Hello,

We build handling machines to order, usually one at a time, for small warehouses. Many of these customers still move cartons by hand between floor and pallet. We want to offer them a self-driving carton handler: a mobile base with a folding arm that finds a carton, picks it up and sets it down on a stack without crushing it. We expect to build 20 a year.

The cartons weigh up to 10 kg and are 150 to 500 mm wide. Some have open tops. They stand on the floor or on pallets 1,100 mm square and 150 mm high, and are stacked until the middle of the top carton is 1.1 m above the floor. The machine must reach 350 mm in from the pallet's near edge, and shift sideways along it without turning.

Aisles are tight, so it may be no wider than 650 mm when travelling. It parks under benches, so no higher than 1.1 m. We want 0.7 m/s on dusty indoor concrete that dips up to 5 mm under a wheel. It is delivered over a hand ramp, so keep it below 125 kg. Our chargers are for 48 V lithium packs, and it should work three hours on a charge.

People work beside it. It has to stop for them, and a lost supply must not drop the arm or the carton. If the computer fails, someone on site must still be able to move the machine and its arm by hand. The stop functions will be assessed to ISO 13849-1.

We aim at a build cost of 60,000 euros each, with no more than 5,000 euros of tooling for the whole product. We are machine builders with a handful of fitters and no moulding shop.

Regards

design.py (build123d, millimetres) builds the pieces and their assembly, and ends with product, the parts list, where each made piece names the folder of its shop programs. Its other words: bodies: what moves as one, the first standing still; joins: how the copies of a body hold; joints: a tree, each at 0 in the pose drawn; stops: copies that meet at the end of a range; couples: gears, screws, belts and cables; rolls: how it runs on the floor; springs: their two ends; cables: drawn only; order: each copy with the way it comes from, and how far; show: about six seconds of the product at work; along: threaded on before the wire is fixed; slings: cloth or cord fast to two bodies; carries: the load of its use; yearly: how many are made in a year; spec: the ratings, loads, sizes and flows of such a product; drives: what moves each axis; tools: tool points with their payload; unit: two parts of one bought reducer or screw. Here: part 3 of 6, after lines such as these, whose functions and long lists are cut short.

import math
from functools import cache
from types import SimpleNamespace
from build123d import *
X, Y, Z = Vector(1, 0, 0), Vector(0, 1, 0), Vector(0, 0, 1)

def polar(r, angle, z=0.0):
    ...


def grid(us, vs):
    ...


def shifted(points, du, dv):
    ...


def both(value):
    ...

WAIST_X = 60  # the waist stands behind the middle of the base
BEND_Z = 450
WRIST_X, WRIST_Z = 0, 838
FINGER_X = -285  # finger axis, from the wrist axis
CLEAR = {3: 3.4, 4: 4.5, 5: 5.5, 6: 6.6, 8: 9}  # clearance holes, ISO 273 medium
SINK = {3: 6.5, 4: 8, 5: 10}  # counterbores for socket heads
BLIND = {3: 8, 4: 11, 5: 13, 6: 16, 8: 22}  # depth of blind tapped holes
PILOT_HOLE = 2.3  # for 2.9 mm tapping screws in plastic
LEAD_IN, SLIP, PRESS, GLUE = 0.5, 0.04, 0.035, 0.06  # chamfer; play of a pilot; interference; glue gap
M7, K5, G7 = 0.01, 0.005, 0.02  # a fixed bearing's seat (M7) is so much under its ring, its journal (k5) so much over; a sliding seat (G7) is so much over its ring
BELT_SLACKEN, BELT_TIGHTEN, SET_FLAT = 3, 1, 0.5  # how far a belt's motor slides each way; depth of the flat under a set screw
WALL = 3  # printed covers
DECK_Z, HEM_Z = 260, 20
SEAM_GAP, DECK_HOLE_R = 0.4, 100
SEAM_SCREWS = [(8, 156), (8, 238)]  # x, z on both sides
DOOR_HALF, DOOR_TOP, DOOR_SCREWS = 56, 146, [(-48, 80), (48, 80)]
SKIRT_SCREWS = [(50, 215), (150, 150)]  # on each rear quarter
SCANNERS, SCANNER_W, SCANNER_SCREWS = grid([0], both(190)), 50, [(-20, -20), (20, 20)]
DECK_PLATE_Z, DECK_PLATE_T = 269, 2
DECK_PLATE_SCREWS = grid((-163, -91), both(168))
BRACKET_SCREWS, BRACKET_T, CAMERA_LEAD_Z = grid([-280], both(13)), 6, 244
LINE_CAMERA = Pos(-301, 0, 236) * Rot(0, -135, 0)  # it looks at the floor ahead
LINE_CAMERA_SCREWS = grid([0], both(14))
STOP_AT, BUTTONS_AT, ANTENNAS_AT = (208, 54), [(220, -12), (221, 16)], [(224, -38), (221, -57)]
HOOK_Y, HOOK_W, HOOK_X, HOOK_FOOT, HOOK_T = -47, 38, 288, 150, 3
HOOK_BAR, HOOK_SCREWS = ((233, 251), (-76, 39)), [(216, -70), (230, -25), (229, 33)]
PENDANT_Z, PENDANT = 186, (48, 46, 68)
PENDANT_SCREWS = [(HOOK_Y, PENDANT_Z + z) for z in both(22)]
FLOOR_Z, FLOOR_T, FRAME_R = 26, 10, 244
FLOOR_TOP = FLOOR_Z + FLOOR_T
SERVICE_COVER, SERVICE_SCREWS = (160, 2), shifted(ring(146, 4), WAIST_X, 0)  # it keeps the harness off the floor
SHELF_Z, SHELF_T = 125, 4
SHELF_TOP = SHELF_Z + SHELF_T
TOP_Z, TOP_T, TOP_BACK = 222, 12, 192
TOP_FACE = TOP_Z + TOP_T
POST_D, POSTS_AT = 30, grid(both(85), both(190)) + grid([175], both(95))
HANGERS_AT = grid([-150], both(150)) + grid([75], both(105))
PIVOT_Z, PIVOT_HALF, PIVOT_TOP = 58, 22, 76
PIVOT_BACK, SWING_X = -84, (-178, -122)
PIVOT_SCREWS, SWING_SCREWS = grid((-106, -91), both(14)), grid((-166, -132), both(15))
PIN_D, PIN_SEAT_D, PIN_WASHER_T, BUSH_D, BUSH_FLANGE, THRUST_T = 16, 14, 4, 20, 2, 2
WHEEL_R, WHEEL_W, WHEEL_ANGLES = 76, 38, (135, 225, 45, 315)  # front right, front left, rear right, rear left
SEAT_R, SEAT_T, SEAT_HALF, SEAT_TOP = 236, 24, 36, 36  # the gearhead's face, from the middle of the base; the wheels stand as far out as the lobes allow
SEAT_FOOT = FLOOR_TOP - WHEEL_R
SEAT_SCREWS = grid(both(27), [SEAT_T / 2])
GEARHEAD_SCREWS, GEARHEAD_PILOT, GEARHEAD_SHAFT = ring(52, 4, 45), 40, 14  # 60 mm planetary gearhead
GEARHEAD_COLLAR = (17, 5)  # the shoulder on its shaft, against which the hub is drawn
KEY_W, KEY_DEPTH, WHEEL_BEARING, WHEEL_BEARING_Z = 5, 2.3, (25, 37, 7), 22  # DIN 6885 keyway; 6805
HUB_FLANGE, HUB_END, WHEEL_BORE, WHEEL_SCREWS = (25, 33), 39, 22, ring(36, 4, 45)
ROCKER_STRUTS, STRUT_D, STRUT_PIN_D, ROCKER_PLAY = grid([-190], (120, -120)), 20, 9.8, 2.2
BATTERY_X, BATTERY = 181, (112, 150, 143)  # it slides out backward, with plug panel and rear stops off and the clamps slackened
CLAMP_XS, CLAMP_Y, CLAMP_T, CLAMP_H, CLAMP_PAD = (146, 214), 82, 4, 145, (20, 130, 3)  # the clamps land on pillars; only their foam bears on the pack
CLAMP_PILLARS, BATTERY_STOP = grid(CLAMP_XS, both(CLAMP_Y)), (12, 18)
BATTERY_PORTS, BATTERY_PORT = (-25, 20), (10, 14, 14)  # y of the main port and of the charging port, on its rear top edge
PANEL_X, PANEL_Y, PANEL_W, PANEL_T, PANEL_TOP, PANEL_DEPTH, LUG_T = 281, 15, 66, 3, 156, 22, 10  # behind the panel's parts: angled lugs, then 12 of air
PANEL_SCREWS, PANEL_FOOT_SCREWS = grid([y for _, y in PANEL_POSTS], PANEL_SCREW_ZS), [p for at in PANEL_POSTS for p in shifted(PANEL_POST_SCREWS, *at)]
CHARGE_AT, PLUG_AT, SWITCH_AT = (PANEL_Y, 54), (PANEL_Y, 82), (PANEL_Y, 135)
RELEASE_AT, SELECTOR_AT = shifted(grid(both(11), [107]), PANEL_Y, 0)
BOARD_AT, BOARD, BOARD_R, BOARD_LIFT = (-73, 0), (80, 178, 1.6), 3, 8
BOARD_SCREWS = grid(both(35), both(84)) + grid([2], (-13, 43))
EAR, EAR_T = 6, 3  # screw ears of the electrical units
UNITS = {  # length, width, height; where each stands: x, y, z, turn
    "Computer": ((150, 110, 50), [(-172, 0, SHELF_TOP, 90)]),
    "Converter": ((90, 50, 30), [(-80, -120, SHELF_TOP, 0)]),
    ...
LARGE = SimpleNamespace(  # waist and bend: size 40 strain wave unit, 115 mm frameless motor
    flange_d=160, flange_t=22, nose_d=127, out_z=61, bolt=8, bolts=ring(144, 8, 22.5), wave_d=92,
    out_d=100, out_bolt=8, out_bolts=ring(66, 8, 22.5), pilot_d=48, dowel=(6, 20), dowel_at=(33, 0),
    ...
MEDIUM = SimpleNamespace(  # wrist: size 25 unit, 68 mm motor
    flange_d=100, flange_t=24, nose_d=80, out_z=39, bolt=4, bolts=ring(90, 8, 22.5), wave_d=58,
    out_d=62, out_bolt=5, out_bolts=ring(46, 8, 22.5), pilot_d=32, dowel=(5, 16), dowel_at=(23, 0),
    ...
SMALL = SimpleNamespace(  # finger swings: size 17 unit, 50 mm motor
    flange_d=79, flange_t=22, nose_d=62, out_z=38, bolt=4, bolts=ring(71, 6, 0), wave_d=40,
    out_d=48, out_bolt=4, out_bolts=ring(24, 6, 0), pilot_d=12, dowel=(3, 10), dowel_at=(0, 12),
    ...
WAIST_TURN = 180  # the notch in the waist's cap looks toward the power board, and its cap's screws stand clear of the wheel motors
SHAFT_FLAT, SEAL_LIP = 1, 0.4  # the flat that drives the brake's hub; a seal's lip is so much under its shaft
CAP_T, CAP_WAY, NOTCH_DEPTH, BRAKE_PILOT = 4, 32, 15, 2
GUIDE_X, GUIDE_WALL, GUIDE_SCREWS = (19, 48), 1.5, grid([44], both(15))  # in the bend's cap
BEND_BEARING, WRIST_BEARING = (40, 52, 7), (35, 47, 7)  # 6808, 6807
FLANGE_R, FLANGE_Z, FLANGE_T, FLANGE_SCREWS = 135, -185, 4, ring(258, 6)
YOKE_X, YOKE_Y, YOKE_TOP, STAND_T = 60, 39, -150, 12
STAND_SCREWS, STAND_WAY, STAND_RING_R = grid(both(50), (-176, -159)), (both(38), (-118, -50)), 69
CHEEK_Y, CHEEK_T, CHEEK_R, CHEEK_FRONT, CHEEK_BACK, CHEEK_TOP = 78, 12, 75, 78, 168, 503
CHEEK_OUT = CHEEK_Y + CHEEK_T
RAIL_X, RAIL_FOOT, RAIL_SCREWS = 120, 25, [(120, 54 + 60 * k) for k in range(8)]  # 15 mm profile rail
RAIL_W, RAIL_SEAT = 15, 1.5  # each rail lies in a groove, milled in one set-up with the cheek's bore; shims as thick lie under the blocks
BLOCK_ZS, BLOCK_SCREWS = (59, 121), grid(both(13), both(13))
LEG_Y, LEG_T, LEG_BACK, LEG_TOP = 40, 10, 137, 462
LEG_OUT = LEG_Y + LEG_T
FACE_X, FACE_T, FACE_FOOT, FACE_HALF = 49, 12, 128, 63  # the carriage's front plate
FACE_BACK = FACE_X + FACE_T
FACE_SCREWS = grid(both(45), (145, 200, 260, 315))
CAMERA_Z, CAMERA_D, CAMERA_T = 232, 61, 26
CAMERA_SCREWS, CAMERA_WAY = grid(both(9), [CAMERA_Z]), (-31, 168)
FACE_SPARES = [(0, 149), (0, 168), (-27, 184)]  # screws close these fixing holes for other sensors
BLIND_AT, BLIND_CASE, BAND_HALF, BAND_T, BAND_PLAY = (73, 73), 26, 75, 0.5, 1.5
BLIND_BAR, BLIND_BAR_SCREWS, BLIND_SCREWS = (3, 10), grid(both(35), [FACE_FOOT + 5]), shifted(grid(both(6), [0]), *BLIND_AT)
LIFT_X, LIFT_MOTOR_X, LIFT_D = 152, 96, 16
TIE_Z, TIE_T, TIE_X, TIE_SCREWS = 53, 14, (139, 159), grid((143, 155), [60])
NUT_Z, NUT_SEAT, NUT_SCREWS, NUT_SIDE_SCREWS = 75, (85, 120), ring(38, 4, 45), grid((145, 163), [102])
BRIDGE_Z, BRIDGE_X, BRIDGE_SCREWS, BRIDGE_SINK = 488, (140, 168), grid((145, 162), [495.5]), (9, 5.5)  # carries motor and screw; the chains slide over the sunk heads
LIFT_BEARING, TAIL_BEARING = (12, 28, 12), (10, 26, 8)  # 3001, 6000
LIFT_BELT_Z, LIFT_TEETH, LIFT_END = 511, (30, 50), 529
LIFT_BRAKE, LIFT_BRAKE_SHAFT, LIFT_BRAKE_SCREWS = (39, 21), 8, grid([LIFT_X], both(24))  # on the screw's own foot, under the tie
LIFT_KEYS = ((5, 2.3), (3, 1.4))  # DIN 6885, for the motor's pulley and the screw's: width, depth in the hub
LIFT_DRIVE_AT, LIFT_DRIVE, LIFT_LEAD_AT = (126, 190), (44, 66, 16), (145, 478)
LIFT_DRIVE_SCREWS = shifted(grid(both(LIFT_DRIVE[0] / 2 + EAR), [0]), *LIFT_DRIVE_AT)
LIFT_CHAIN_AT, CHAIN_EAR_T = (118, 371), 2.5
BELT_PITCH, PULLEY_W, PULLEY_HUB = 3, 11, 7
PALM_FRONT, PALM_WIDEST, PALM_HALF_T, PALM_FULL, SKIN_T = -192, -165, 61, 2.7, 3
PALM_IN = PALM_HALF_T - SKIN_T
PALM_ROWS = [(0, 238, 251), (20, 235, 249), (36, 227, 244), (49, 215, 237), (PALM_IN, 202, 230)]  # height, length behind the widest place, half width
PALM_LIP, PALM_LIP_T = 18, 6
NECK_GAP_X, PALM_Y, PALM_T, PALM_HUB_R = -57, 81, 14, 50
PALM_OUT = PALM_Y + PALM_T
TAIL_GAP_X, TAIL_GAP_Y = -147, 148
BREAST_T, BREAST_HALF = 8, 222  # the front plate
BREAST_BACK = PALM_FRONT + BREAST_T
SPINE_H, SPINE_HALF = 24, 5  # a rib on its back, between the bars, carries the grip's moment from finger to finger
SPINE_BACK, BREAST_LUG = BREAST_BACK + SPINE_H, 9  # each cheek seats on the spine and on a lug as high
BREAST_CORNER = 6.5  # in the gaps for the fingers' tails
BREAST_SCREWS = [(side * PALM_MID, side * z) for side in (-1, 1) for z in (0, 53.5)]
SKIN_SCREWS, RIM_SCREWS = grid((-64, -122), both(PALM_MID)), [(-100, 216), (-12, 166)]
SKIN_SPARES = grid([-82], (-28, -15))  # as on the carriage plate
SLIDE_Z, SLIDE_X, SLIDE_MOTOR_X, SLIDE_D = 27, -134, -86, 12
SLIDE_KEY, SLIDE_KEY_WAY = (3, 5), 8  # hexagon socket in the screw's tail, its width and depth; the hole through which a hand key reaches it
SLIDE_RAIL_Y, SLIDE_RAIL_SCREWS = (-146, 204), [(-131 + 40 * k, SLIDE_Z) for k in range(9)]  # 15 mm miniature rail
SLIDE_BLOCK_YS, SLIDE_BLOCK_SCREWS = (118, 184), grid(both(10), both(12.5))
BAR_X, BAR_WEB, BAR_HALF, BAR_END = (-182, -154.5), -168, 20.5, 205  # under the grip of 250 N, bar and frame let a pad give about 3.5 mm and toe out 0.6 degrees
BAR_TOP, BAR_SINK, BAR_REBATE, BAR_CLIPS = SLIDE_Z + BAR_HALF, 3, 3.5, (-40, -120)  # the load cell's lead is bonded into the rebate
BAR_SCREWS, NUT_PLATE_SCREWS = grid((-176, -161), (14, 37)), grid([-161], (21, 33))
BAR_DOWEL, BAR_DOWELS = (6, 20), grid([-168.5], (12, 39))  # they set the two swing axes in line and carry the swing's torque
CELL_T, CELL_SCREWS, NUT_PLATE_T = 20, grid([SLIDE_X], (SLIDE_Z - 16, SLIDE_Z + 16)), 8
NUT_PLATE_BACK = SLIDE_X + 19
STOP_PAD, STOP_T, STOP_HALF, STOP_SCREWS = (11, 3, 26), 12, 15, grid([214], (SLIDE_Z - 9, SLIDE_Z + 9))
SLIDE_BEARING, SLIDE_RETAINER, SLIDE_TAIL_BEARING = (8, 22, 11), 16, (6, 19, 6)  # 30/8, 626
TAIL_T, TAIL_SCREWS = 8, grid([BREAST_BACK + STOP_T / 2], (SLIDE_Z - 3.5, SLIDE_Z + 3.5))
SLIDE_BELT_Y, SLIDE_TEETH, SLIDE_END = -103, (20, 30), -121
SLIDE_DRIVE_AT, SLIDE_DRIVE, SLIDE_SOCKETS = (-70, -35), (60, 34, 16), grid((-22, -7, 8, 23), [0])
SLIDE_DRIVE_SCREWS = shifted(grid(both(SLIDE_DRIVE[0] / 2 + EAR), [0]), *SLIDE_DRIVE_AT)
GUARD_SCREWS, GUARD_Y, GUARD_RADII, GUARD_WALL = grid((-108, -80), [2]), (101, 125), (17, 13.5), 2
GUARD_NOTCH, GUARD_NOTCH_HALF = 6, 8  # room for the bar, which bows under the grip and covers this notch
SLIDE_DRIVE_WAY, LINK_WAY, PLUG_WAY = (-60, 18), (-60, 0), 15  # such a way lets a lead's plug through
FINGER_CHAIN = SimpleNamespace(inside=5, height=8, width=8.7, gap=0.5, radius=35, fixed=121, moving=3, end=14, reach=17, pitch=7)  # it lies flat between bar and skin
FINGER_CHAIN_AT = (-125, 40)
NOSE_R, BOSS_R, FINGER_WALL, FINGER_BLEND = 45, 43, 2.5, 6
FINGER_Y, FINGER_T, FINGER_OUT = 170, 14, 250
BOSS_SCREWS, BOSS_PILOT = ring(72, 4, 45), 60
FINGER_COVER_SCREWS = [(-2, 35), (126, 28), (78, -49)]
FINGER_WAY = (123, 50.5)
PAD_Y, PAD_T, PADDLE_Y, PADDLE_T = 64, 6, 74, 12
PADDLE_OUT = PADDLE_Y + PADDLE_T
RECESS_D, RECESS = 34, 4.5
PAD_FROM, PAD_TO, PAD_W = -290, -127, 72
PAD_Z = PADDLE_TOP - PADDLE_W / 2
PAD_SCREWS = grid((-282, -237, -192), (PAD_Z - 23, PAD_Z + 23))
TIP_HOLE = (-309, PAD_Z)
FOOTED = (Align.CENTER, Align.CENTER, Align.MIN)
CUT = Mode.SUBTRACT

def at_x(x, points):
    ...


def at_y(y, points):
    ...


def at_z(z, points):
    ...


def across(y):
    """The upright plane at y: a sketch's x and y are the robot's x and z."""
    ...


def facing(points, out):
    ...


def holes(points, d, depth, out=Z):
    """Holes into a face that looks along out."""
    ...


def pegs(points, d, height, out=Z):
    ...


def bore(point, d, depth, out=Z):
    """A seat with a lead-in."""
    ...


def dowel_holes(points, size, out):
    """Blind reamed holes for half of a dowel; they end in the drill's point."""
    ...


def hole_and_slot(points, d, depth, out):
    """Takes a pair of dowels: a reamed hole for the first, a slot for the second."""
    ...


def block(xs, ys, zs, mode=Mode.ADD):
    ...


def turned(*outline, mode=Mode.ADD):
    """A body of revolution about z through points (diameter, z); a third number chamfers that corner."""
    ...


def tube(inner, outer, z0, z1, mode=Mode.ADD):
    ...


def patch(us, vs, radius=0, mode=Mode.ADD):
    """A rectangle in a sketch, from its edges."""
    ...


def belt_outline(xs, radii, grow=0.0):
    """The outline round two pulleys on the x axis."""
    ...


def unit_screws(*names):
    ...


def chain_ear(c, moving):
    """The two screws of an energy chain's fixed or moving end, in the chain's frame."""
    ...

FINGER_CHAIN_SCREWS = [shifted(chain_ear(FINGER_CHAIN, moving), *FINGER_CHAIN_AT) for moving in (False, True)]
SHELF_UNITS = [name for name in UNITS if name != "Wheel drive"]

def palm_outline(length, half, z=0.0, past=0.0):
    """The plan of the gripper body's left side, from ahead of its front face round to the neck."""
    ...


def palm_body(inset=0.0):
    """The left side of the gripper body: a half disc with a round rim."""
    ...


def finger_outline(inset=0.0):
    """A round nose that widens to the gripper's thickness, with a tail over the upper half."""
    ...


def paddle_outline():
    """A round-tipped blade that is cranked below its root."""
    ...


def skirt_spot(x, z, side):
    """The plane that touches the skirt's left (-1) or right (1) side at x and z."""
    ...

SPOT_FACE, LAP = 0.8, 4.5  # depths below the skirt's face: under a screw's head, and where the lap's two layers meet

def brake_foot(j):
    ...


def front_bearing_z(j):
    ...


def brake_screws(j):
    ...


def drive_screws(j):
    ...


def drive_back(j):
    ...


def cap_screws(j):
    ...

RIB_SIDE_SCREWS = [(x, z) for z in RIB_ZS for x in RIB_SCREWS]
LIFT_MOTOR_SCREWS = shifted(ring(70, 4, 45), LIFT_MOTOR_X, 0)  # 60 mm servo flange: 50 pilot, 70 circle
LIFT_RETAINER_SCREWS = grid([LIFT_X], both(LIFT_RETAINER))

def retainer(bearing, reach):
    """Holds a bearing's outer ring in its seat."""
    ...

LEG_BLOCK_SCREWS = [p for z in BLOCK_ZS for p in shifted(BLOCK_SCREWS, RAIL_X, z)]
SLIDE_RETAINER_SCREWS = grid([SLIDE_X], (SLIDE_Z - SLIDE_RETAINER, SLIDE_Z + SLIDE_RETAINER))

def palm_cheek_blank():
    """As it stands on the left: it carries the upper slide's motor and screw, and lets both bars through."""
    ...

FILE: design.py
def make_drive_cheek():
    with BuildPart() as cheek:
        palm_cheek_blank()
        bore((0, -PALM_Y, 0), MEDIUM.pilot_d, PALM_T, Y)
        holes(at_y(-PALM_Y, MEDIUM.out_bolts), CLEAR[5], PALM_T, Y)
        holes(at_y(-PALM_Y, [MEDIUM.dowel_at]), MEDIUM.dowel[0], PALM_T, Y)
    return cheek.part


def make_bearing_cheek():
    """Drawn as on the left; it is turned over with the right slide."""
    _, outer, width = WRIST_BEARING
    with BuildPart() as cheek:
        palm_cheek_blank()
        bore((0, -PALM_Y, 0), outer - M7, width, Y)
        holes([(0, -PALM_Y, 0)], outer - 4, PALM_T, Y)
    return cheek.part


def make_breast_plate():
    """The gripper's front face; both rails lie on its back, with a spine between them."""
    with BuildPart() as plate:
        block((PALM_FRONT, BREAST_BACK), both(BREAST_HALF), both(PALM_IN))
        block((BREAST_BACK, SPINE_BACK), both(BREAST_HALF), both(SPINE_HALF))
        with BuildSketch(Plane.YZ.offset(PALM_FRONT)):
            for side in (-1, 1):
                patch((-side * TAIL_GAP_Y, -side * 300), (0, side * 100), BREAST_CORNER)
        extrude(amount=BREAST_T + SPINE_H, mode=CUT)
        for side in (-1, 1):
            block((BREAST_BACK, SPINE_BACK), (side * PALM_Y, side * PALM_OUT), (side * (PALM_IN - BREAST_LUG), side * PALM_IN))
            holes([(BREAST_BACK, side * y, side * z) for y, z in SLIDE_RAIL_SCREWS + STOP_SCREWS], 3, 6.2, X)
        holes(at_x(PALM_FRONT, BREAST_SCREWS), CLEAR[4], BREAST_T + SPINE_H, -X)
    return plate.part


def make_skin_plate():
    """The flat top of the gripper body; turned over, its bottom."""
    _, length, half = PALM_ROWS[-1]
    with BuildPart() as plate:
        with BuildSketch(Plane.XY.offset(PALM_IN)):
            add(Face(palm_outline(length, half)))
            mirror(about=Plane.XZ)
            patch((PALM_FRONT, 0), both(60))
            patch((PALM_FRONT - 20, PALM_FRONT), both(300), mode=CUT)
            patch((NECK_GAP_X, 100), both(PALM_Y), 3, CUT)
            patch((PALM_FRONT - 20, TAIL_GAP_X), (-300, -TAIL_GAP_Y), 3, CUT)
        extrude(amount=SKIN_T, dir=Z)
        holes(at_z(PALM_HALF_T, SKIN_SCREWS + [(x, side * y) for x, y in RIM_SCREWS for side in (-1, 1)]), CLEAR[3], SKIN_T)
        holes(at_z(PALM_HALF_T, SKIN_SPARES), 3, SKIN_T)
    return plate.part


def make_rim_shell():
    """The round left side of the gripper body; turned over, its right side."""
    _, length, half = PALM_ROWS[-1]
    lip = PALM_IN - PALM_LIP_T
    with BuildPart() as shell:
        add(palm_body())
        block((PALM_FRONT, 100), (-300, -PALM_Y), both(PALM_HALF_T), Mode.INTERSECT)
        with BuildPart(mode=CUT):
            add(palm_body(WALL))
            block((PALM_FRONT + WALL, 100), (-300, 0), both(lip), Mode.INTERSECT)
        with BuildPart(mode=CUT):
            extrude(Face(palm_outline(length - PALM_LIP, half - PALM_LIP)), PALM_HALF_T, both=True)
        block((PALM_FRONT, BREAST_BACK + 0.5), (-BREAST_HALF - SEAM_GAP, 0), both(PALM_HALF_T), CUT)
        block((PALM_FRONT, TAIL_GAP_X), (-300, 0), (0, PALM_HALF_T), CUT)
        for side in (-1, 1):
            holes([(x, -y, side * PALM_IN) for x, y in RIM_SCREWS], PILOT_HOLE, PALM_LIP_T + 1, side * Z)
        holes([(SLIDE_X, -PALM_ROWS[0][2], -SLIDE_Z)], SLIDE_KEY_WAY, 20, -Y)  # to the tail of the other side's screw
    return shell.part


BAR_BLOCK_SCREWS = [p for y in SLIDE_BLOCK_YS for p in shifted(SLIDE_BLOCK_SCREWS, y, SLIDE_Z)]


def make_slide_bar():
    """A deep bar with a narrow channel over the rail, a wide one over the guide blocks, and a solid end for the finger."""
    with BuildPart() as bar:
        block(BAR_X, (-FINGER_Y, BAR_END), (SLIDE_Z - BAR_HALF, BAR_TOP))
        with BuildSketch(Plane.YZ.offset(BAR_WEB)):
            patch((SLIDE_RAIL_Y[0] - 7, BAR_END), (SLIDE_Z - 8.5, SLIDE_Z + 8.5), 7)
            patch((SLIDE_BLOCK_YS[0] - 28, BAR_END + 20), (SLIDE_Z - 17, SLIDE_Z + 17), 7)
        extrude(amount=BAR_X[0] - BAR_WEB, mode=CUT)
        block((BAR_X[1] - BAR_REBATE, BAR_X[1]), (-FINGER_Y, BAR_END), (BAR_TOP - BAR_REBATE, BAR_TOP), CUT)
        holes(at_x(BAR_X[1], BAR_BLOCK_SCREWS), CLEAR[3], BAR_X[1] - BAR_WEB, X)
        holes(at_x(BAR_X[1], BAR_BLOCK_SCREWS), SINK[3], BAR_SINK, X)
        holes(at_y(-FINGER_Y, BAR_SCREWS), 5, BLIND[5] + 1, -Y)
        dowel_holes(at_y(-FINGER_Y, BAR_DOWELS), BAR_DOWEL, -Y)
        holes(at_y(BAR_END, NUT_PLATE_SCREWS), 4, BLIND[4], Y)
        holes(at_z(BAR_TOP, FINGER_CHAIN_SCREWS[1]), 3, BLIND[3])
    return bar.part


def make_slide_stop():
    """Ends a finger's way inward; the outer guide block meets its pad."""
    top = BREAST_BACK + STOP_T
    with BuildPart() as stop:
        with BuildSketch(Plane.YZ.offset(BREAST_BACK)):
            patch((BAR_END + STOP_PAD[1], BREAST_HALF), (SLIDE_Z - STOP_HALF, SLIDE_Z + STOP_HALF), 2)
        extrude(amount=STOP_T)
        holes(at_x(top, STOP_SCREWS), CLEAR[3], STOP_T, X)
        holes(at_y(BREAST_HALF, TAIL_SCREWS), 3, BLIND[3] + 2, Y)
    return stop.part


def make_tail_plate():
    """Steadies the far end of a slide's lead screw. It is screwed tight with the nut run up to it."""
    _, outer, width = SLIDE_TAIL_BEARING
    with BuildPart() as plate:
        with BuildSketch(across(BREAST_HALF)):
            patch((BREAST_BACK, SLIDE_X + 14), (SLIDE_Z - 14, SLIDE_Z + 14), 4)
        extrude(amount=TAIL_T, dir=Y)
        bore((SLIDE_X, BREAST_HALF, SLIDE_Z), outer - M7, width, -Y)
        holes([(SLIDE_X, BREAST_HALF, SLIDE_Z)], outer - 4, TAIL_T, -Y)
        holes(at_y(BREAST_HALF, TAIL_SCREWS), CLEAR[3], TAIL_T, -Y)
    return plate.part


def make_nut_plate():
    top = BAR_END + NUT_PLATE_T
    with BuildPart() as plate:
        with BuildSketch(across(top)):
            patch((BAR_WEB, NUT_PLATE_BACK), (SLIDE_Z - BAR_HALF, BAR_TOP), 3)
        extrude(amount=NUT_PLATE_T, dir=-Y)
        holes([(SLIDE_X, top, SLIDE_Z)], 25, NUT_PLATE_T, Y)
        holes(at_y(top, NUT_PLATE_SCREWS + CELL_SCREWS), CLEAR[4], NUT_PLATE_T, Y)
    return plate.part


def guard_outline(grow):
    return Pos(0, SLIDE_Z) * belt_outline((SLIDE_X, SLIDE_MOTOR_X), GUARD_RADII, grow)


def make_belt_guard():
    """Keeps fingers out of a slide's belt when the gripper stands open."""
    near, far = GUARD_Y
    with BuildPart() as guard:
        extrude(across(-near) * guard_outline(GUARD_WALL), far - near, dir=-Y)
        for x, z in GUARD_SCREWS:
            block((x - 4, x + 4), (-near, -near - 3), (z - 4, SLIDE_Z))
        pegs(at_y(-PALM_OUT, GUARD_SCREWS), 8, near - PALM_OUT, -Y)
        extrude(across(-near) * guard_outline(0), far - near - GUARD_WALL, dir=-Y, mode=CUT)
        block((BAR_X[1], BAR_X[1] + GUARD_NOTCH), (-near, -far), (SLIDE_Z - GUARD_NOTCH_HALF, SLIDE_Z + GUARD_NOTCH_HALF), CUT)
        holes(at_y(-PALM_OUT, GUARD_SCREWS), CLEAR[3], near + 3 - PALM_OUT, Y)
    return guard.part


def make_slide_retainer():
    return retainer(SLIDE_BEARING, SLIDE_RETAINER)


# ---------------------------------------------------------------- fingers
FINGER_BAR_SCREWS = shifted(BAR_SCREWS, -FINGER_X, 0)

def make_finger_plate():
    with BuildPart() as plate:
        extrude(across(-FINGER_Y) * finger_outline(), FINGER_T, dir=-Y)
        bore((0, -FINGER_Y, 0), BOSS_PILOT, FINGER_T, Y)
        holes(at_y(-FINGER_Y, BOSS_SCREWS), CLEAR[4], FINGER_T, Y)
        holes(at_y(-FINGER_Y, FINGER_BAR_SCREWS), CLEAR[5], FINGER_T, Y)
        hole_and_slot(at_y(-FINGER_Y, shifted(BAR_DOWELS, -FINGER_X, 0)), BAR_DOWEL[0], FINGER_T, Y)
        holes(at_y(-FINGER_Y, [FINGER_WAY]), PLUG_WAY, FINGER_T, Y)
        holes(at_y(-FINGER_Y, FINGER_COVER_SCREWS), 3, FINGER_T, Y)
    return plate.part


def make_finger_cover():
    rim = -FINGER_Y - FINGER_T
    depth = FINGER_OUT + rim
    with BuildPart() as cover:
        extrude(across(rim) * finger_outline(), depth, dir=-Y)
        fillet(cover.edges().group_by(Axis.Y)[0], FINGER_BLEND)
        with BuildPart(mode=CUT) as room:
            extrude(across(rim) * finger_outline(FINGER_WALL), depth - FINGER_WALL, dir=-Y)
            fillet(room.edges().group_by(Axis.Y)[0], FINGER_BLEND - FINGER_WALL)
        pegs(at_y(rim, FINGER_COVER_SCREWS), 9, depth - 1, -Y)
        holes(at_y(rim, FINGER_COVER_SCREWS), CLEAR[3], depth, Y)
        holes(at_y(rim - 4, FINGER_COVER_SCREWS), SINK[3] - 0.3, depth, Y)
    return cover.part


def paddle(side):
    inner, outer = side * PADDLE_Y, side * PADDLE_OUT
    with BuildPart() as blade:
        extrude(across(inner) * paddle_outline(), PADDLE_T, dir=side * Y)
        holes([(0, inner, 0)], RECESS_D, RECESS, -side * Y)
        bore((0, outer, 0), SMALL.pilot_d, PADDLE_T, side * Y)
        holes(at_y(outer, SMALL.out_bolts), CLEAR[4], PADDLE_T, side * Y)
        holes([(0, outer, side * SMALL.dowel_at[1])], SMALL.dowel[0], PADDLE_T, side * Y)
        holes(at_y(outer, PAD_SCREWS + [TIP_HOLE]), CLEAR[3], PADDLE_T, side * Y)
        with Locations(*facing(at_y(outer, PAD_SCREWS), -side * Y)):
            Cone(3.4, 0, 3.4, align=FOOTED, mode=CUT)  # ISO 10642 M3
    return blade.part


def make_left_paddle():
    return paddle(-1)


def make_right_paddle():
    return paddle(1)


def pad_sheet(thickness):
    with BuildSketch(Plane.XZ) as outline:
        patch((PAD_FROM, PAD_TO), (PAD_Z - PAD_W / 2, PAD_Z + PAD_W / 2), 3)
    extrude(outline.sketch, thickness / 2, both=True)


def make_pad_backing():
    thickness = PADDLE_Y - PAD_Y - PAD_T
    with BuildPart() as backing:
        pad_sheet(thickness)
        holes(at_y(thickness / 2, PAD_SCREWS), 3, thickness, Y)
    return backing.part


def make_pad():
    with BuildPart() as pad:
        pad_sheet(PAD_T)
    return pad.part


# ---------------------------------------------------------------- bought pieces, modelled simply to their catalogue sizes
HEADS = {3: 5.5, 4: 7, 5: 8.5, 6: 10, 8: 13}


@cache
def screw(standard):
    kind, size = standard.split()
    d, length = (float(n) for n in size.lstrip("M").split("x"))
    head = {"ISO4762": lambda: [(HEADS[d], 0), (HEADS[d], d, d / 10), (0, d)],
            "ISO7380": lambda: [(1.9 * d, 0), (1.9 * d, 0.1 * d), (1.5 * d, 0.36 * d), (0.8 * d, 0.55 * d), (0, 0.55 * d)],
            "TAPPING": lambda: [(5.5, 0), (5.5, 1.4), (3.6, 2.4), (0, 2.4)],
            "ISO10642": lambda: [(2.24 * d, 0), (0, 0)],
            "ISO4026": lambda: [(0, 0)]}[kind]()
    with BuildPart() as part:
        turned((0, -length), (d, -length, 0.12 * d), (d, -0.62 * d if kind == "ISO10642" else 0), *head)
        with BuildSketch(Plane.XY.offset(head[-1][1])):
            RegularPolygon((0.4 if kind == "ISO4762" else 0.28) * d, 6, major_radius=False)
        extrude(amount=-0.4 * d, mode=CUT)
    return part.part


def omni_wheel():
    """Two rows of eight barrel rollers on a spoked core."""
    near, pitch_r, half = HUB_FLANGE[1], WHEEL_R - 9, 21
    with BuildPart() as roller:
        with BuildSketch() as profile:
            with Locations((0, -pitch_r)):
                Circle(WHEEL_R)
            patch(both(half), (0, 20), mode=Mode.INTERSECT)
        revolve(axis=Axis.X)
    with BuildPart() as wheel:
        tube(WHEEL_BORE, 104, near, near + WHEEL_W)
        for z, turn in ((near + 9.5, 0), (near + WHEEL_W - 9.5, 22.5)):
            with Locations((0, 0, z)):
                with PolarLocations(pitch_r, 8, turn):
                    add(roller.part, rotation=(0, 0, 90))
                with PolarLocations(61, 8, turn + 22.5):
                    Box(22, 15, 14)
        holes(at_z(near + WHEEL_W, WHEEL_SCREWS), CLEAR[5], WHEEL_W)
    return wheel.part


def servo_case(size, length, pilot, shaft, screws, thread, plug, gearhead=0):
    """A square servo motor with its face at z = 0; plug is the box of its socket."""
    with BuildPart() as case:
        with BuildSketch(Plane.XY.offset(-gearhead)) as section:
            Rectangle(size, size)
            chamfer(section.vertices(), size / 20)
        extrude(amount=-length)
        if gearhead:
            pegs([(0, 0, 0)], size, gearhead, -Z)
        pegs([(0, 0, 0)], pilot - SLIP, 2.5)
        block(*plug)
        turned((0, 3), (shaft + 0.1, 3), (shaft + 0.1, -12), (shaft + 6.1, -12), (shaft + 6.1, -30.1), (0, -30.1), mode=CUT)
        holes(at_z(0, screws), thread, 10)
    return case.part


def set_flat(d, z0, z1):
    """The flat on a shaft's +x side that a pulley's set screw bears on."""
    block((d / 2 - SET_FLAT, d), both(d), (z0, z1), CUT)


def servo_shaft(d, length, key=0):
    """With a flat for a set screw, and opposite it a key if a width is given."""
    with BuildPart() as shaft:
        turned((0, -30), (d + 6, -30), (d + 6, -12.05), (d - 0.02, -12.05), (d - 0.02, length, LEAD_IN), (0, length))
        set_flat(d, 8, length)
        if key:
            block((-d / 2 - 2, 0), both(key / 2 - 0.01), (length - 20, length - 2))
    return shaft.part


def gearhead_shaft():
    d, (collar, shoulder), length = GEARHEAD_SHAFT - 0.02, GEARHEAD_COLLAR, HUB_END - 2
    with BuildPart() as shaft:
        turned((0, -30), (d + 6, -30), (d + 6, -12.05), (d, -12.05), (d, 3), (collar, 3), (collar, shoulder), (d, shoulder), (d, length, LEAD_IN), (0, length))
        block((0, d / 2 + 2), both(KEY_W / 2 - 0.01), (8, length - 2))
        holes([(0, 0, length)], 5, 15)
    return shaft.part


GEARHEAD_L, WHEEL_PLUG = 78, ((-10, 10), (29, 42), (-113, -93))
LIFT_PLUG, SLIDE_PLUG = ((29, 54), (13, 25), (-17, -3)), ((19, 29), (-15, -3), (-100, -86))


def profile_rail(height, length, screws, sink, sink_depth, thread):
    """A 15 mm guide rail: z runs along it, y rises from its seat."""
    with BuildPart() as rail:
        block(both(7.5), (0, height), (0, length))
        for side in (-1, 1):
            block((side * 6, side * 8), (height - 5, height - 2), (0, length), CUT)
        holes(at_y(height, grid([0], screws)), CLEAR[thread], height, Y)
        holes(at_y(height, grid([0], screws)), sink, sink_depth, Y)
    return rail.part


def guide_block(rail_height, width, height, length, screws, thread, depth):
    with BuildPart() as carriage:
        block(both(width / 2), (4, height), both(length / 2))
        block(both(7.53), (0, rail_height + 0.03), both(length / 2), CUT)
        for side in (-1, 1):
            block((side * 6.03, side * 8), (rail_height - 4.97, rail_height - 2.03), both(length / 2))
        holes(at_y(height, screws), thread, depth, Y)
    return carriage.part


LIFT_KEY_ZS = (LIFT_BELT_Z + 2, LIFT_END - 2)


def lift_screw():
    foot, shoulder, end, key = TIE_Z + TIE_T, CHEEK_TOP - LIFT_BEARING[2], TIE_Z - LIFT_BRAKE[1] + 3, LIFT_KEYS[1][0]
    with BuildPart() as part:
        turned((0, end), (LIFT_BRAKE_SHAFT - 0.02, end, LEAD_IN), (LIFT_BRAKE_SHAFT - 0.02, foot - 9), (10, foot - 9, LEAD_IN), (10, foot + 1), (LIFT_D, foot + 1), (LIFT_D, shoulder),
               (12, shoulder), (12, LIFT_BELT_Z), (9.98, LIFT_BELT_Z), (9.98, LIFT_END, LEAD_IN), (0, LIFT_END))
        block((LIFT_BRAKE_SHAFT / 2 - SHAFT_FLAT, LIFT_D), both(LIFT_D), (end, TIE_Z), CUT)
        set_flat(10, LIFT_BELT_Z + 5, LIFT_END)
        block((-LIFT_D, -3.2), both(key / 2 - 0.01), LIFT_KEY_ZS, CUT)
    return part.part


def lift_key():
    with BuildPart() as key:
        block((-3.2 - LIFT_KEYS[1][0], -3.2), both(LIFT_KEYS[1][0] / 2), LIFT_KEY_ZS)
    return key.part


def lift_brake():
    """Body and rotor of the brake on the lift screw's foot; z = 0 is the tie's underside."""
    d, length = LIFT_BRAKE
    with BuildPart() as body:
        turned((0, -length), (d, -length, 1), (d, 0), (16.2, 0), (16.2, -8), (30.2, -8), (30.2, -12), (16.2, -12), (16.2, 2 - length), (0, 2 - length))
        with BuildSketch():
            SlotCenterToCenter(2 * LIFT_BRAKE_SCREWS[1][1], 10, rotation=90)
            Circle(10, mode=CUT)
        extrude(amount=-EAR_T)
        holes(at_z(0, shifted(LIFT_BRAKE_SCREWS, -LIFT_X, 0)), CLEAR[3], EAR_T)
    with BuildPart() as disc:
        turned((0, -17), (16, -17), (16, -11.9), (30, -11.9), (30, -8.1), (16, -8.1), (16, -1), (0, -1))
        with BuildPart(mode=CUT):
            tube(0, LIFT_BRAKE_SHAFT, -length, 0)
            block((LIFT_BRAKE_SHAFT / 2 - SHAFT_FLAT + SLIP / 2, d), both(d), (-length, 0), CUT)
    return body.part, disc.part


def slide_screw():
    """z runs along -y of the gripper."""
    shoulder, (tail, _, width) = PALM_OUT - SLIDE_BEARING[2], SLIDE_TAIL_BEARING
    with BuildPart() as part:
        turned((0, -BREAST_HALF - width - 1), (tail, -BREAST_HALF - width - 1, LEAD_IN), (tail, 1 - BREAST_HALF), (SLIDE_D, 1 - BREAST_HALF, 1), (SLIDE_D, shoulder), (8, shoulder), (8, -SLIDE_BELT_Y), (5.98, -SLIDE_BELT_Y), (5.98, -SLIDE_END, LEAD_IN), (0, -SLIDE_END))
        set_flat(6, 5 - SLIDE_BELT_Y, -SLIDE_END)
        with BuildSketch(Plane.XY.offset(-BREAST_HALF - width - 1)):
            RegularPolygon(SLIDE_KEY[0] / 2, 6, major_radius=False)
        extrude(amount=SLIDE_KEY[1], mode=CUT)
    return part.part


def flange_nut(d, body_d, length, flange, flats, flange_t, screws, thread):
    """Its flange stands on z = 0, its body points up."""
    with BuildPart() as nut:
        with BuildSketch():
            Circle(flange / 2)
            Rectangle(flats, flange + 1, mode=Mode.INTERSECT)
        extrude(amount=flange_t)
        pegs([(0, 0, 0)], body_d, length)
        holes([(0, 0, length)], d + 0.06, length)
        holes(at_z(flange_t, screws), CLEAR[thread], flange_t)
    return nut.part


CELL_HOLES = grid([0], both(CELL_SCREWS[1][1] - SLIDE_Z))


def load_cell():
    """A through-hole force sensor between the nut and the slide."""
    with BuildPart() as cell:
        with BuildSketch():
            RectangleRounded(32, 40, 4)
        extrude(amount=CELL_T)
        holes([(0, 0, CELL_T)], 25, CELL_T)
        holes(at_z(CELL_T, CELL_HOLES), 4, CELL_T)
    return cell.part


def locknut(d):
    with BuildPart() as nut:
        turned((d, 0), (d + 4, 0), (d + 4, 1), (1.7 * d, 1), (1.7 * d, 7), (d, 7))
        with PolarLocations(0.85 * d, 4):
            Box(2.4, 3, 20, mode=CUT)
    return nut.part


def pulley_radius(teeth):
    return teeth * BELT_PITCH / 2 / math.pi - 0.38


def pulley(teeth, shaft, key=None):
    """An HTD 3M pulley: the toothed part from z = 0, then the hub with its set screw; key: the width and depth of a keyway."""
    r = pulley_radius(teeth)
    with BuildPart() as part:
        with BuildSketch():
            Circle(r)
            with PolarLocations(r - 0.3, teeth):
                Circle(0.9, mode=CUT)
        extrude(amount=PULLEY_W)
        pegs(at_z(0, [(0, 0)]) + at_z(PULLEY_W - 0.9, [(0, 0)]), 2 * r + 4, 0.9)
        pegs([(0, 0, PULLEY_W)], shaft + 10, PULLEY_HUB)
        holes([(0, 0, 0)], shaft, PULLEY_W + PULLEY_HUB, -Z)
        holes([(shaft / 2 + 5, 0, PULLEY_W + PULLEY_HUB / 2)], 3, 6, X)
        if key:
            block((-shaft / 2 - key[1], 0), both(key[0] / 2), (0, PULLEY_W + PULLEY_HUB), CUT)
    return part.part


def belt(teeth, distance):
    """From the motor's pulley at the origin to the screw's on +x."""
    radii, plane = [pulley_radius(n) for n in teeth], Plane.XY.offset(1)
    with BuildPart() as part:
        extrude(plane * belt_outline((0, distance), radii, 1.3), PULLEY_W - 2, dir=Z)
        extrude(plane * belt_outline((0, distance), radii), PULLEY_W - 2, dir=Z, mode=CUT)
    return part.part


def buffer(d, height, stud, stud_length):
    with BuildPart() as part:
        turned((0, -stud_length), (stud, -stud_length, 0.4), (stud, 0), (d, 0), (d, height, 0.6), (0, height))
    return part.part


def chain_end(c, moving):
    """An end link of an energy chain, with the ear by which it is screwed down on z = 0."""
    (run, x), screws = (c.moving, -c.radius) if moving else (c.fixed, c.radius), chain_ear(c, moving)
    ys, middle = (-run - c.end, -run), c.gap + c.width / 2
    with BuildPart() as link:
        block((x - c.height / 2, x + c.height / 2), ys, (c.gap, c.gap + c.width))
        block((screws[0][0] - 4, x - c.height / 2 + 1), ys, (0, CHAIN_EAR_T))
        block((x - c.inside / 2, x + c.inside / 2), ys, (middle - c.inside / 2, middle + c.inside / 2), CUT)
        holes(at_z(CHAIN_EAR_T, screws), CLEAR[3], CHAIN_EAR_T)
    return link.part


def chain_band(c, height):
    with BuildSketch() as band:
        Circle(c.radius + height / 2)
        Circle(c.radius - height / 2, mode=CUT)
        patch(both(2 * c.radius), (-2 * c.radius, 0), mode=CUT)
        for x, run in ((c.radius, c.fixed), (-c.radius, c.moving)):
            patch((x - height / 2, x + height / 2), (-run, 0))
    return band.sketch


def energy_chain(c):
    """The links, and the end link of the longer run."""
    with BuildPart() as chain:
        extrude(Plane.XY.offset(c.gap) * chain_band(c, c.height), c.width, dir=Z)
        extrude(Plane.XY.offset(c.gap + (c.width - c.inside) / 2) * chain_band(c, c.inside), c.inside, dir=Z, mode=CUT)
        add(chain_end(c, c.moving > c.fixed))
    return chain.part


def other_hand(part):
    with BuildPart() as mirrored:
        add(mirror(part, Plane.XZ, mode=Mode.PRIVATE))
    return mirrored.part


BLIND_TOP, BAND_FOOT = BLIND_AT[1] + BLIND_CASE / 2, BLIND_AT[1]


def blind_case():
    """The roller and its spring lie in it; the band leaves by a slit in its top."""
    x, z = BLIND_AT
    with BuildPart() as case:
        with BuildSketch(Plane.XZ) as section:
            patch((x - BLIND_CASE / 2, x + BLIND_CASE / 2), (z - BLIND_CASE / 2, BLIND_TOP))
            fillet([v for v in section.vertices() if v.X > x or v.Y < z], 8)
        extrude(amount=CHEEK_Y, both=True)
        block((FACE_BACK - SLIP, FACE_BACK + BAND_T + SLIP), both(BAND_HALF + 1), (BAND_FOOT, BLIND_TOP), CUT)
        for side in (-1, 1):
            holes(at_y(side * CHEEK_Y, BLIND_SCREWS), 3, BLIND[3] + 2, side * Y)
    return case.part


def blind_strip(front, thickness, half, foot):
    """The blind's band, or the bar that clamps its end to the back of the carriage plate."""
    with BuildPart() as strip:
        block((front, front + thickness), both(half), (foot, FACE_FOOT + BLIND_BAR[1]))
        holes(at_x(front, BLIND_BAR_SCREWS), CLEAR[3], thickness, -X)
    return strip.part


def cable_clip():
    """Self-adhesive; the cable runs along y."""
    with BuildPart() as clip:
        block((-16, 2), both(6), (0, 1.5))
        block(both(4), both(4), (1, 9))
        holes([(0, 4, FINGER_CHAIN.gap + FINGER_CHAIN.width / 2)], 4.5, 8, Y)
        block(both(1.5), both(4), (5, 9), CUT)
    return clip.part


def standoff(length):
    """An M3 hexagon spacer that stands on z = 0, with its stud below."""
    with BuildPart() as part:
        with BuildSketch():
            RegularPolygon(2.75, 6, major_radius=False)
        extrude(amount=length)
        pegs([(0, 0, 0)], 3, 6, -Z)
        holes([(0, 0, length)], 3, 9)
    return part.part


def clamp_pad():
    with BuildPart() as pad:
        Box(*CLAMP_PAD, align=(Align.CENTER, Align.CENTER, Align.MAX))
    return pad.part


def stop_pad():
    with BuildPart() as pad:
        Box(*STOP_PAD, align=(Align.MAX, Align.MIN, Align.CENTER))
    return pad.part


def grommet(way, hole, plate):
    """Pushed into a hole of a plate that lies on z = 0."""
    with BuildPart() as part:
        turned((way, -3, 1), (hole - 1, -3), (hole + 2, -0.5), (hole + 2, 0), (hole, 0), (hole, plate), (hole + 6, plate), (hole + 6, plate + 2), (way, plate + 2, 1))
    return part.part


def flanged_bush():
    with BuildPart() as bush:
        turned((PIN_D, -17), (BUSH_D + PRESS, -17, LEAD_IN), (BUSH_D + PRESS, 0), (26, 0), (26, BUSH_FLANGE), (PIN_D, BUSH_FLANGE, LEAD_IN))
    return bush.part


def hex_ring(thread, flats, height):
    with BuildPart() as part:
        with BuildSketch():
            RegularPolygon(flats / 2, 6, major_radius=False)
            Circle(thread / 2, mode=CUT)
        extrude(amount=height)
    return part.part


SOCKET_H = 4


def unit_box(size, sockets=(), screw_d=4):
    """A boxed electrical unit with a screw ear at each end and its sockets on top."""
    length, width, height = size
    with BuildPart() as unit:
        with BuildSketch():
            RectangleRounded(length, width, 2)
        extrude(amount=height)
        block(both(length / 2 + EAR + 5), both(min(width / 2 - 2, 12)), (0, EAR_T))
        holes(at_z(EAR_T, grid(both(length / 2 + EAR), [0])), CLEAR[screw_d], EAR_T)
        for x, y in sockets:
            block((x - 5, x + 5), (y - 5, y + 5), (height, height + SOCKET_H))
    return unit.part


LIFT_SOCKETS = {name: (LIFT_DRIVE_AT[0] + 15 * k, side)  # x; below or on top, each with a hand's room before it
                for side, names in ((-1, ("brake", "control in", "power in")), (1, ("control out", "power out", "motor"))) for k, name in enumerate(names, -1)}


def lift_drive():
    with BuildPart() as unit:
        add(unit_box(LIFT_DRIVE, screw_d=3))
        for x, side in LIFT_SOCKETS.values():
            block((x - LIFT_DRIVE_AT[0] - 5, x - LIFT_DRIVE_AT[0] + 5), (0, -side * (LIFT_DRIVE[1] / 2 + SOCKET_H)), (4, 14))
    return unit.part


SOCKETS = {  # in each unit's own frame; the computer's lie toward its ends, so that no cable passes over the fuses
    "Computer": {"supply": (-64, -40), "bus": (-48, -26), "left scanner": (-64, -10), "antenna 1": (-48, 4), "antenna 2": (-64, 18), "line camera": (-24, 14),
                 "camera": (48, -40), "safety": (64, -26), "start": (48, -10), "right scanner": (64, 4), "inertial": (48, 18)},
    "Converter": {"in": (34, 12), "out": (-34, 0), "safety": (-12, 14)},
    "Safety relay": {"computer": (-40, 0), "supply": (-4, -20), "left scanner": (-20, -20), "bus": (0, 0), "stop": (18, -6), "contactor": (40, -20), "reset": (-20, 0),
                     "stop button": (40, 20), "charging": (0, 20), "release": (20, 20), "hold-up": (40, 0), "right scanner": (-20, 20)},
    "Hold-up module": {"power": (-36, 12), "failed": (-12, 12)},
    "Contactor": {"power": (-12, 0), "coil": (12, 0)},
    "Braking resistor": {"power": (-24, 0)},
    "Inertial sensor": {"bus": (0, 0)},
    "Wheel drive": {"motor": (-24, 0), "power in": (-8, -5.5), "control in": (-8, 5.5), "power out": (24, -5.5), "control out": (10, 5.5)}}


def electrical_unit(name):
    return unit_box(UNITS[name][0], SOCKETS[name].values())


def battery():
    with BuildPart() as pack:
        with BuildSketch():
            RectangleRounded(BATTERY[0], BATTERY[1], 6)
        extrude(amount=BATTERY[2])
        with Locations(*at_z(BATTERY[2], grid([(BATTERY[0] - BATTERY_PORT[0]) / 2], BATTERY_PORTS))):
            Box(*BATTERY_PORT, align=FOOTED)
    return pack.part


def panel_part(thread, behind, collar, collar_h, lug=0):
    """A switch or socket for a round panel hole: the panel's face is z = 0. lug: the depth of its insulated, angled terminals."""
    with BuildPart() as part:
        turned((0, -behind), (thread, -behind, LEAD_IN), (thread, 0), (collar, 0), (collar, collar_h, 1), (0, collar_h))
        if lug:
            block(both(thread / 4), both(thread / 3), (-behind - lug, -behind))
    return part.part


def mushroom(d, foot):
    """The head of a stop button, on its collar."""
    with BuildPart() as head:
        turned((0, foot), (d - 14, foot), (d - 14, foot + 7), (d, foot + 7), (d, foot + 17, 1), (d - 10, foot + 21), (0, foot + 22))
    return head.part


def antenna():
    """A rod on a knuckle, on its SMA bulkhead socket."""
    knuckle, lean = (0, 0, 24), Vector(1, 0, 1.1)
    with BuildPart() as part:
        turned((0, -11), (6, -11, LEAD_IN), (6, 0), (10, 0), (10, knuckle[2]), (0, knuckle[2]))
        with Locations(knuckle):
            Sphere(5.5)
        pegs([knuckle], 9, 116, lean)
    return part.part


def pendant_box():
    with BuildPart() as box:
        block((0, PENDANT[0]), both(PENDANT[1] / 2), both(PENDANT[2] / 2))
        fillet(box.edges().filter_by(Axis.Y), 3)
        holes([(0, 0, z - PENDANT_Z) for _, z in PENDANT_SCREWS], 4, 9, -X)
    return box.part


def scanner_body():
    with BuildPart() as body:
        with BuildSketch():
            RectangleRounded(SCANNER_W, SCANNER_W, 3)
        extrude(amount=34)
        turned((0, 34), (42, 34), (40, 60), (0, 60))
        holes(at_z(0, SCANNER_SCREWS), 3, 6, -Z)
    return body.part


def scanner_cap():
    with BuildPart() as cap:
        turned((0, 60), (41, 60), (40, 70, 2), (0, 70))
    return cap.part


def carton_camera():
    with BuildPart() as camera:
        turned((0, 0), (CAMERA_D, 0, 3), (CAMERA_D, CAMERA_T, 1), (CAMERA_D - 6, CAMERA_T), (CAMERA_D - 6, CAMERA_T - 2), (0, CAMERA_T - 2))
        holes(at_z(0, grid([0], both(CAMERA_SCREWS[1][0]))), 3, 6, -Z)
    return camera.part


def line_camera():
    with BuildPart() as camera:
        with BuildSketch():
            RectangleRounded(36, 36, 3)
        extrude(amount=8)
        turned((0, 8), (16, 8), (16, 14), (13, 14), (13, 24, 1), (0, 24))
        holes(at_z(0, LINE_CAMERA_SCREWS), 3, 6, -Z)
    return camera.part


# ---------------------------------------------------------------- where things stand
HERE = Location()
OVER = Rot(180, 0, 0)  # the right half of the gripper is its left half, turned over
BEND = Pos(WAIST_X, 0, BEND_Z)
WRIST = Pos(WRIST_X, 0, WRIST_Z)
SLIDES = [WRIST, WRIST * OVER]
FINGER = WRIST * Pos(FINGER_X, 0, 0)
FINGERS = [FINGER, FINGER * OVER]
WHEELS = [Plane(origin=polar(SEAT_R, a, WHEEL_R), x_dir=polar(1, a + 90), z_dir=polar(1, a)).location for a in WHEEL_ANGLES]
WAIST_JOINT = Pos(WAIST_X, 0, TOP_Z - LARGE.flange_t) * Rot(0, 0, WAIST_TURN)
BEND_JOINT = BEND * Pos(0, LARGE.out_z - CHEEK_Y, 0) * Rot(90, 0, 0) * Rot(0, 0, -90)
LARGE_JOINTS, GUIDE_PLACE = [WAIST_JOINT, BEND_JOINT], BEND_JOINT * Pos(0, 0, LARGE.cap_floor)
WRIST_JOINT = WRIST * Pos(0, MEDIUM.out_z - PALM_Y, 0) * Rot(90, 0, 0)
SWING_JOINTS = [finger * Pos(0, -PADDLE_OUT - SMALL.out_z, 0) * Rot(-90, 0, 0) for finger in FINGERS]
UNIT_PLACES = {name: [Pos(x, y, z) * Rot(0, 0, turn) for x, y, z, turn in places] for name, (_, places) in UNITS.items()}
BOARD_PLACE = Pos(*BOARD_AT, SHELF_TOP + BOARD_LIFT)
LIFT_RAILS = [BEND * Pos(RAIL_X, side * (CHEEK_Y + RAIL_SEAT), RAIL_FOOT) * Rot(0, 0, 90 + 90 * side) for side in (-1, 1)]
LIFT_BLOCKS = [rail * Pos(0, 0, z - RAIL_FOOT) for rail in LIFT_RAILS for z in BLOCK_ZS]
LIFT_AXIS, LIFT_MOTOR = BEND * Pos(LIFT_X, 0, 0), BEND * Pos(LIFT_MOTOR_X, 0, BRIDGE_Z)
LIFT_PULLEYS = [BEND * Pos(LIFT_MOTOR_X, 0, LIFT_BELT_Z + PULLEY_W) * Rot(0, 180, 0), LIFT_AXIS * Pos(0, 0, LIFT_BELT_Z)]
LIFT_DRIVE_PLACE = BEND * Pos(LIFT_DRIVE_AT[0], CHEEK_OUT, LIFT_DRIVE_AT[1]) * Rot(-90, 0, 0)
LIFT_CHAINS = [BEND * Pos(LIFT_CHAIN_AT[0], side * CHEEK_OUT, LIFT_CHAIN_AT[1]) * Rot(-90 * side, 0, 0) for side in (-1, 1)]
FINGER_CHAINS = [slide * Pos(*FINGER_CHAIN_AT, BAR_TOP) for slide in SLIDES]
CLIP_X = FINGER_CHAIN_AT[0] - FINGER_CHAIN.radius
CAMERA = BEND * Pos(FACE_X, 0, CAMERA_Z) * Rot(0, -90, 0)
SLIDE_RAILS = [slide * Plane(origin=(BREAST_BACK, SLIDE_RAIL_Y[0], SLIDE_Z), x_dir=Z, z_dir=Y).location for slide in SLIDES]
SLIDE_BLOCKS = [rail * Pos(0, 0, y - SLIDE_RAIL_Y[0]) for rail in SLIDE_RAILS for y in SLIDE_BLOCK_YS]
SLIDE_AXES = [slide * Pos(SLIDE_X, 0, SLIDE_Z) * Rot(90, 0, 0) for slide in SLIDES]  # z runs outward
SLIDE_MOTORS = [slide * Pos(SLIDE_MOTOR_X, -PALM_Y, SLIDE_Z) * Rot(90, 0, 0) for slide in SLIDES]
SLIDE_MOTOR_PULLEYS = [motor * Pos(0, 0, PULLEY_W - SLIDE_BELT_Y - PALM_Y) * OVER * Rot(0, 0, -90) for motor in SLIDE_MOTORS]
SLIDE_SCREW_PULLEYS = [axis * Pos(0, 0, -SLIDE_BELT_Y) * Rot(0, 0, 90) for axis in SLIDE_AXES]
SLIDE_NUTS = [axis * Pos(0, 0, CELL_T + 8 - BAR_END) * OVER for axis in SLIDE_AXES]
SLIDE_DRIVES = [slide * Pos(SLIDE_DRIVE_AT[0], -PALM_OUT, SLIDE_DRIVE_AT[1]) * Rot(90, 0, 0) for slide in SLIDES]
PANEL_PLACES = [Pos(PANEL_X, *at) * Rot(0, 90, 0) for at in (CHARGE_AT, PLUG_AT, SWITCH_AT, RELEASE_AT, SELECTOR_AT)]
ANTENNA_PLACES = [Pos(*at, DECK_Z) * Rot(0, 0, turn) for at, turn in zip(ANTENNAS_AT, (8, -62))]
PENDANT_PLACE = Pos(HOOK_X, HOOK_Y, PENDANT_Z)


def placed(piece, places, offset=HERE):
    return [place * offset * piece for place in places]


def seats(frames, points, out=Z):
    """The places of a set of screws whose heads look along out: one list for each frame."""
    return [[frame * place for place in facing(points, out)] for frame in frames]


def sides(frame, y, points):
    """The same screws from the left and from the right."""
    return [seats([frame], at_y(side * y, points), side * Y)[0] for side in (-1, 1)]


def shaft_bearings(j, frames):
    """The rear bearing of each of these joints, then the front ones."""
    return [frame * Pos(0, 0, z) for z in (j.bulkhead[1], front_bearing_z(j)) for frame in frames]


def joint_screws(name, j, frames):
    sets = {f"{name} brake screw": (f"ISO4762 M3x{25 if j.sleeve else 20}", seats(frames, at_z(brake_foot(j), brake_screws(j)), -Z)),
            f"{name} drive screw": (f"ISO4762 M3x{16 if j.sleeve else 20}", seats(frames, at_z(drive_back(j), drive_screws(j)), -Z))}
    if j.sleeve:
        sets[f"{name} cap screw"] = (j.cap_screw, seats(frames, at_z(j.cap_floor - CAP_T, cap_screws(j)), -Z))
        sets[f"{name} flange screw"] = (f"ISO4762 M{j.bolt}x40", seats(frames, at_z(-j.collar, j.bolts), -Z))
    return sets


def skirt_screws(points, side):
    return [skirt_spot(x, z, side).offset(-SPOT_FACE).location for x, z in points]


SCREWS = {  # the standard, and the places of each set that goes in at one step
    "Gearhead screw": ("ISO4762 M5x25", seats(WHEELS, at_z(SEAT_T - 6, GEARHEAD_SCREWS))),
    "Hub screw": ("ISO4762 M5x16", seats(WHEELS, [(0, 0, HUB_END + 2)])),
    "Wheel screw": ("ISO4762 M5x45", seats(WHEELS, at_z(HUB_FLANGE[1] + WHEEL_W, WHEEL_SCREWS))),
    "Seat screw": ("ISO4762 M6x20", seats(WHEELS, at_y(SEAT_FOOT - FLOOR_T, SEAT_SCREWS), -Y)),
    "Pivot screw": ("ISO4762 M6x20", [seats([HERE], at_z(FLOOR_Z, points), -Z)[0] for points in (PIVOT_SCREWS, SWING_SCREWS)]),
    "Rocker pin screw": ("ISO4762 M8x20", seats([HERE], [(PIVOT_BACK + PIN_WASHER_T, 0, PIVOT_Z)], X)),
    "Post foot screw": ("ISO4762 M8x25", seats([HERE], at_z(FLOOR_Z, POSTS_AT), -Z)),
    "Post head screw": ("ISO4762 M8x30", seats([HERE], at_z(TOP_FACE, POSTS_AT))),
    "Clamp screw": ("ISO4762 M5x20", seats([HERE], at_z(FLOOR_Z, CLAMP_PILLARS), -Z) + seats([HERE], at_z(FLOOR_TOP + CLAMP_H + CLAMP_T, CLAMP_PILLARS))),
    "Strut screw": ("ISO4762 M6x25", seats([HERE], at_z(TOP_FACE, ROCKER_STRUTS))),
    "Spring screw": ("ISO4762 M6x10", seats([HERE], at_z(FLOOR_TOP, ROCKER_STRUTS))),
    "Panel screw": ("ISO7380 M4x12", seats([HERE], at_x(PANEL_X, PANEL_SCREWS), X)),
    "Panel foot screw": ("ISO7380 M4x20", seats([HERE], at_z(FLOOR_Z, PANEL_FOOT_SCREWS), -Z)),
    "Service screw": ("ISO7380 M4x10", seats([HERE], at_z(FLOOR_Z - SERVICE_COVER[1], SERVICE_SCREWS), -Z)),
    "Unit screw": ("ISO4762 M4x8", [seats([HERE], at_z(z + EAR_T, unit_screws(*names)))[0] for z, names in ((FLOOR_TOP, ["Wheel drive"]), (SHELF_TOP, SHELF_UNITS))]),
    "Board screw": ("ISO4762 M3x14", seats([BOARD_PLACE], at_z(BOARD[2], BOARD_SCREWS))),
    "Hanger head screw": ("ISO4762 M5x20", seats([HERE], at_z(TOP_FACE, HANGERS_AT))),
    "Hanger foot screw": ("ISO4762 M5x12", seats([HERE], at_z(SHELF_Z, HANGERS_AT), -Z)),
    "Scanner screw": ("ISO4762 M3x16", seats([HERE], at_z(TOP_Z, [p for at in SCANNERS for p in shifted(SCANNER_SCREWS, *at)]), -Z)),

    "Skirt screw": ("ISO7380 M4x35", [seats([HERE], at_z(DECK_Z, [(x, side * y) for x, y in SKIRT_SCREWS]))[0] for side in (-1, 1)]),
    "Seam screw": ("TAPPING 2.9x9.5", [[place] for place in skirt_screws(SEAM_SCREWS + DOOR_SCREWS, -1) + skirt_screws(SEAM_SCREWS, 1)]),
    "Deck plate screw": ("ISO4762 M4x45", seats([HERE], at_z(DECK_PLATE_Z + DECK_PLATE_T, DECK_PLATE_SCREWS))),
    "Bracket screw": ("ISO4762 M3x12", seats([HERE], at_z(DECK_PLATE_Z + DECK_PLATE_T + BRACKET_T, BRACKET_SCREWS))),
    "Line camera screw": ("ISO4762 M3x8", seats([LINE_CAMERA], at_z(-4, LINE_CAMERA_SCREWS), -Z)),
    "Hook screw": ("ISO7380 M4x40", seats([HERE], at_z(DECK_Z + HOOK_T, HOOK_SCREWS))),
    "Pendant screw": ("ISO7380 M4x8", seats([HERE], at_x(HOOK_X - HOOK_T, PENDANT_SCREWS), -X)),
    **joint_screws("Large", LARGE, LARGE_JOINTS),
    "Guide screw": ("ISO7380 M3x6", seats([GUIDE_PLACE], at_z(GUIDE_WALL, GUIDE_SCREWS))),
    "Yoke screw": ("ISO4762 M8x55", seats([BEND], at_z(YOKE_TOP, LARGE.out_bolts))),
    "Stand screw": ("ISO4762 M8x30", sides(BEND, YOKE_Y + STAND_T, STAND_SCREWS)),
    "Flange screw": ("ISO4762 M3x8", seats([BEND], at_z(FLANGE_Z + FLANGE_T, FLANGE_SCREWS))),
    "Bend output screw": ("ISO4762 M8x30", sides(BEND, CHEEK_OUT, LARGE.out_bolts)[:1]),
    "Lift rail screw": ("ISO4762 M4x18", seats(LIFT_RAILS, [(0, 9.7, z - RAIL_FOOT) for _, z in RAIL_SCREWS], Y)),
    "Tie screw": ("ISO4762 M4x20", sides(BEND, CHEEK_OUT, TIE_SCREWS + RIB_SIDE_SCREWS)),
    "Bridge screw": ("ISO4762 M5x16", sides(BEND, CHEEK_OUT - BRIDGE_SINK[1], BRIDGE_SCREWS)),
    "Blind screw": ("ISO4762 M3x20", sides(BEND, CHEEK_OUT, BLIND_SCREWS)),
    "Blind bar screw": ("ISO4762 M3x10", seats([BEND], at_x(FACE_BACK + BAND_T + BLIND_BAR[0], BLIND_BAR_SCREWS), X)),
    "Lift block screw": ("ISO4762 M4x16", sides(BEND, -LEG_Y, LEG_BLOCK_SCREWS)[::-1]),
    "Carriage screw": ("ISO4762 M4x20", seats([BEND], at_x(FACE_X, FACE_SCREWS), -X)),
    "Nut seat screw": ("ISO4762 M5x20", sides(BEND, LEG_OUT, NUT_SIDE_SCREWS)),
    "Lift nut screw": ("ISO4762 M5x20", seats([LIFT_AXIS], at_z(NUT_Z, NUT_SCREWS), -Z)),
    "Camera screw": ("ISO4762 M3x16", seats([BEND], at_x(FACE_BACK, CAMERA_SCREWS), X)),
    "Face screw": ("ISO7380 M4x8", seats([BEND], at_x(FACE_X, FACE_SPARES), -X)),
    "Lift motor screw": ("ISO4762 M4x22", seats([BEND], at_z(CHEEK_TOP, LIFT_MOTOR_SCREWS))),
    "Retainer screw": ("ISO4762 M3x8", seats([BEND], at_z(CHEEK_TOP + 2, LIFT_RETAINER_SCREWS)) + seats(SLIDES, at_y(-PALM_OUT - 2, SLIDE_RETAINER_SCREWS), -Y)),
    "Drive screw": ("ISO4762 M3x10", seats([BEND], at_y(CHEEK_OUT + EAR_T, LIFT_DRIVE_SCREWS), Y) + seats(SLIDES, at_y(-PALM_OUT - EAR_T, SLIDE_DRIVE_SCREWS), -Y)),
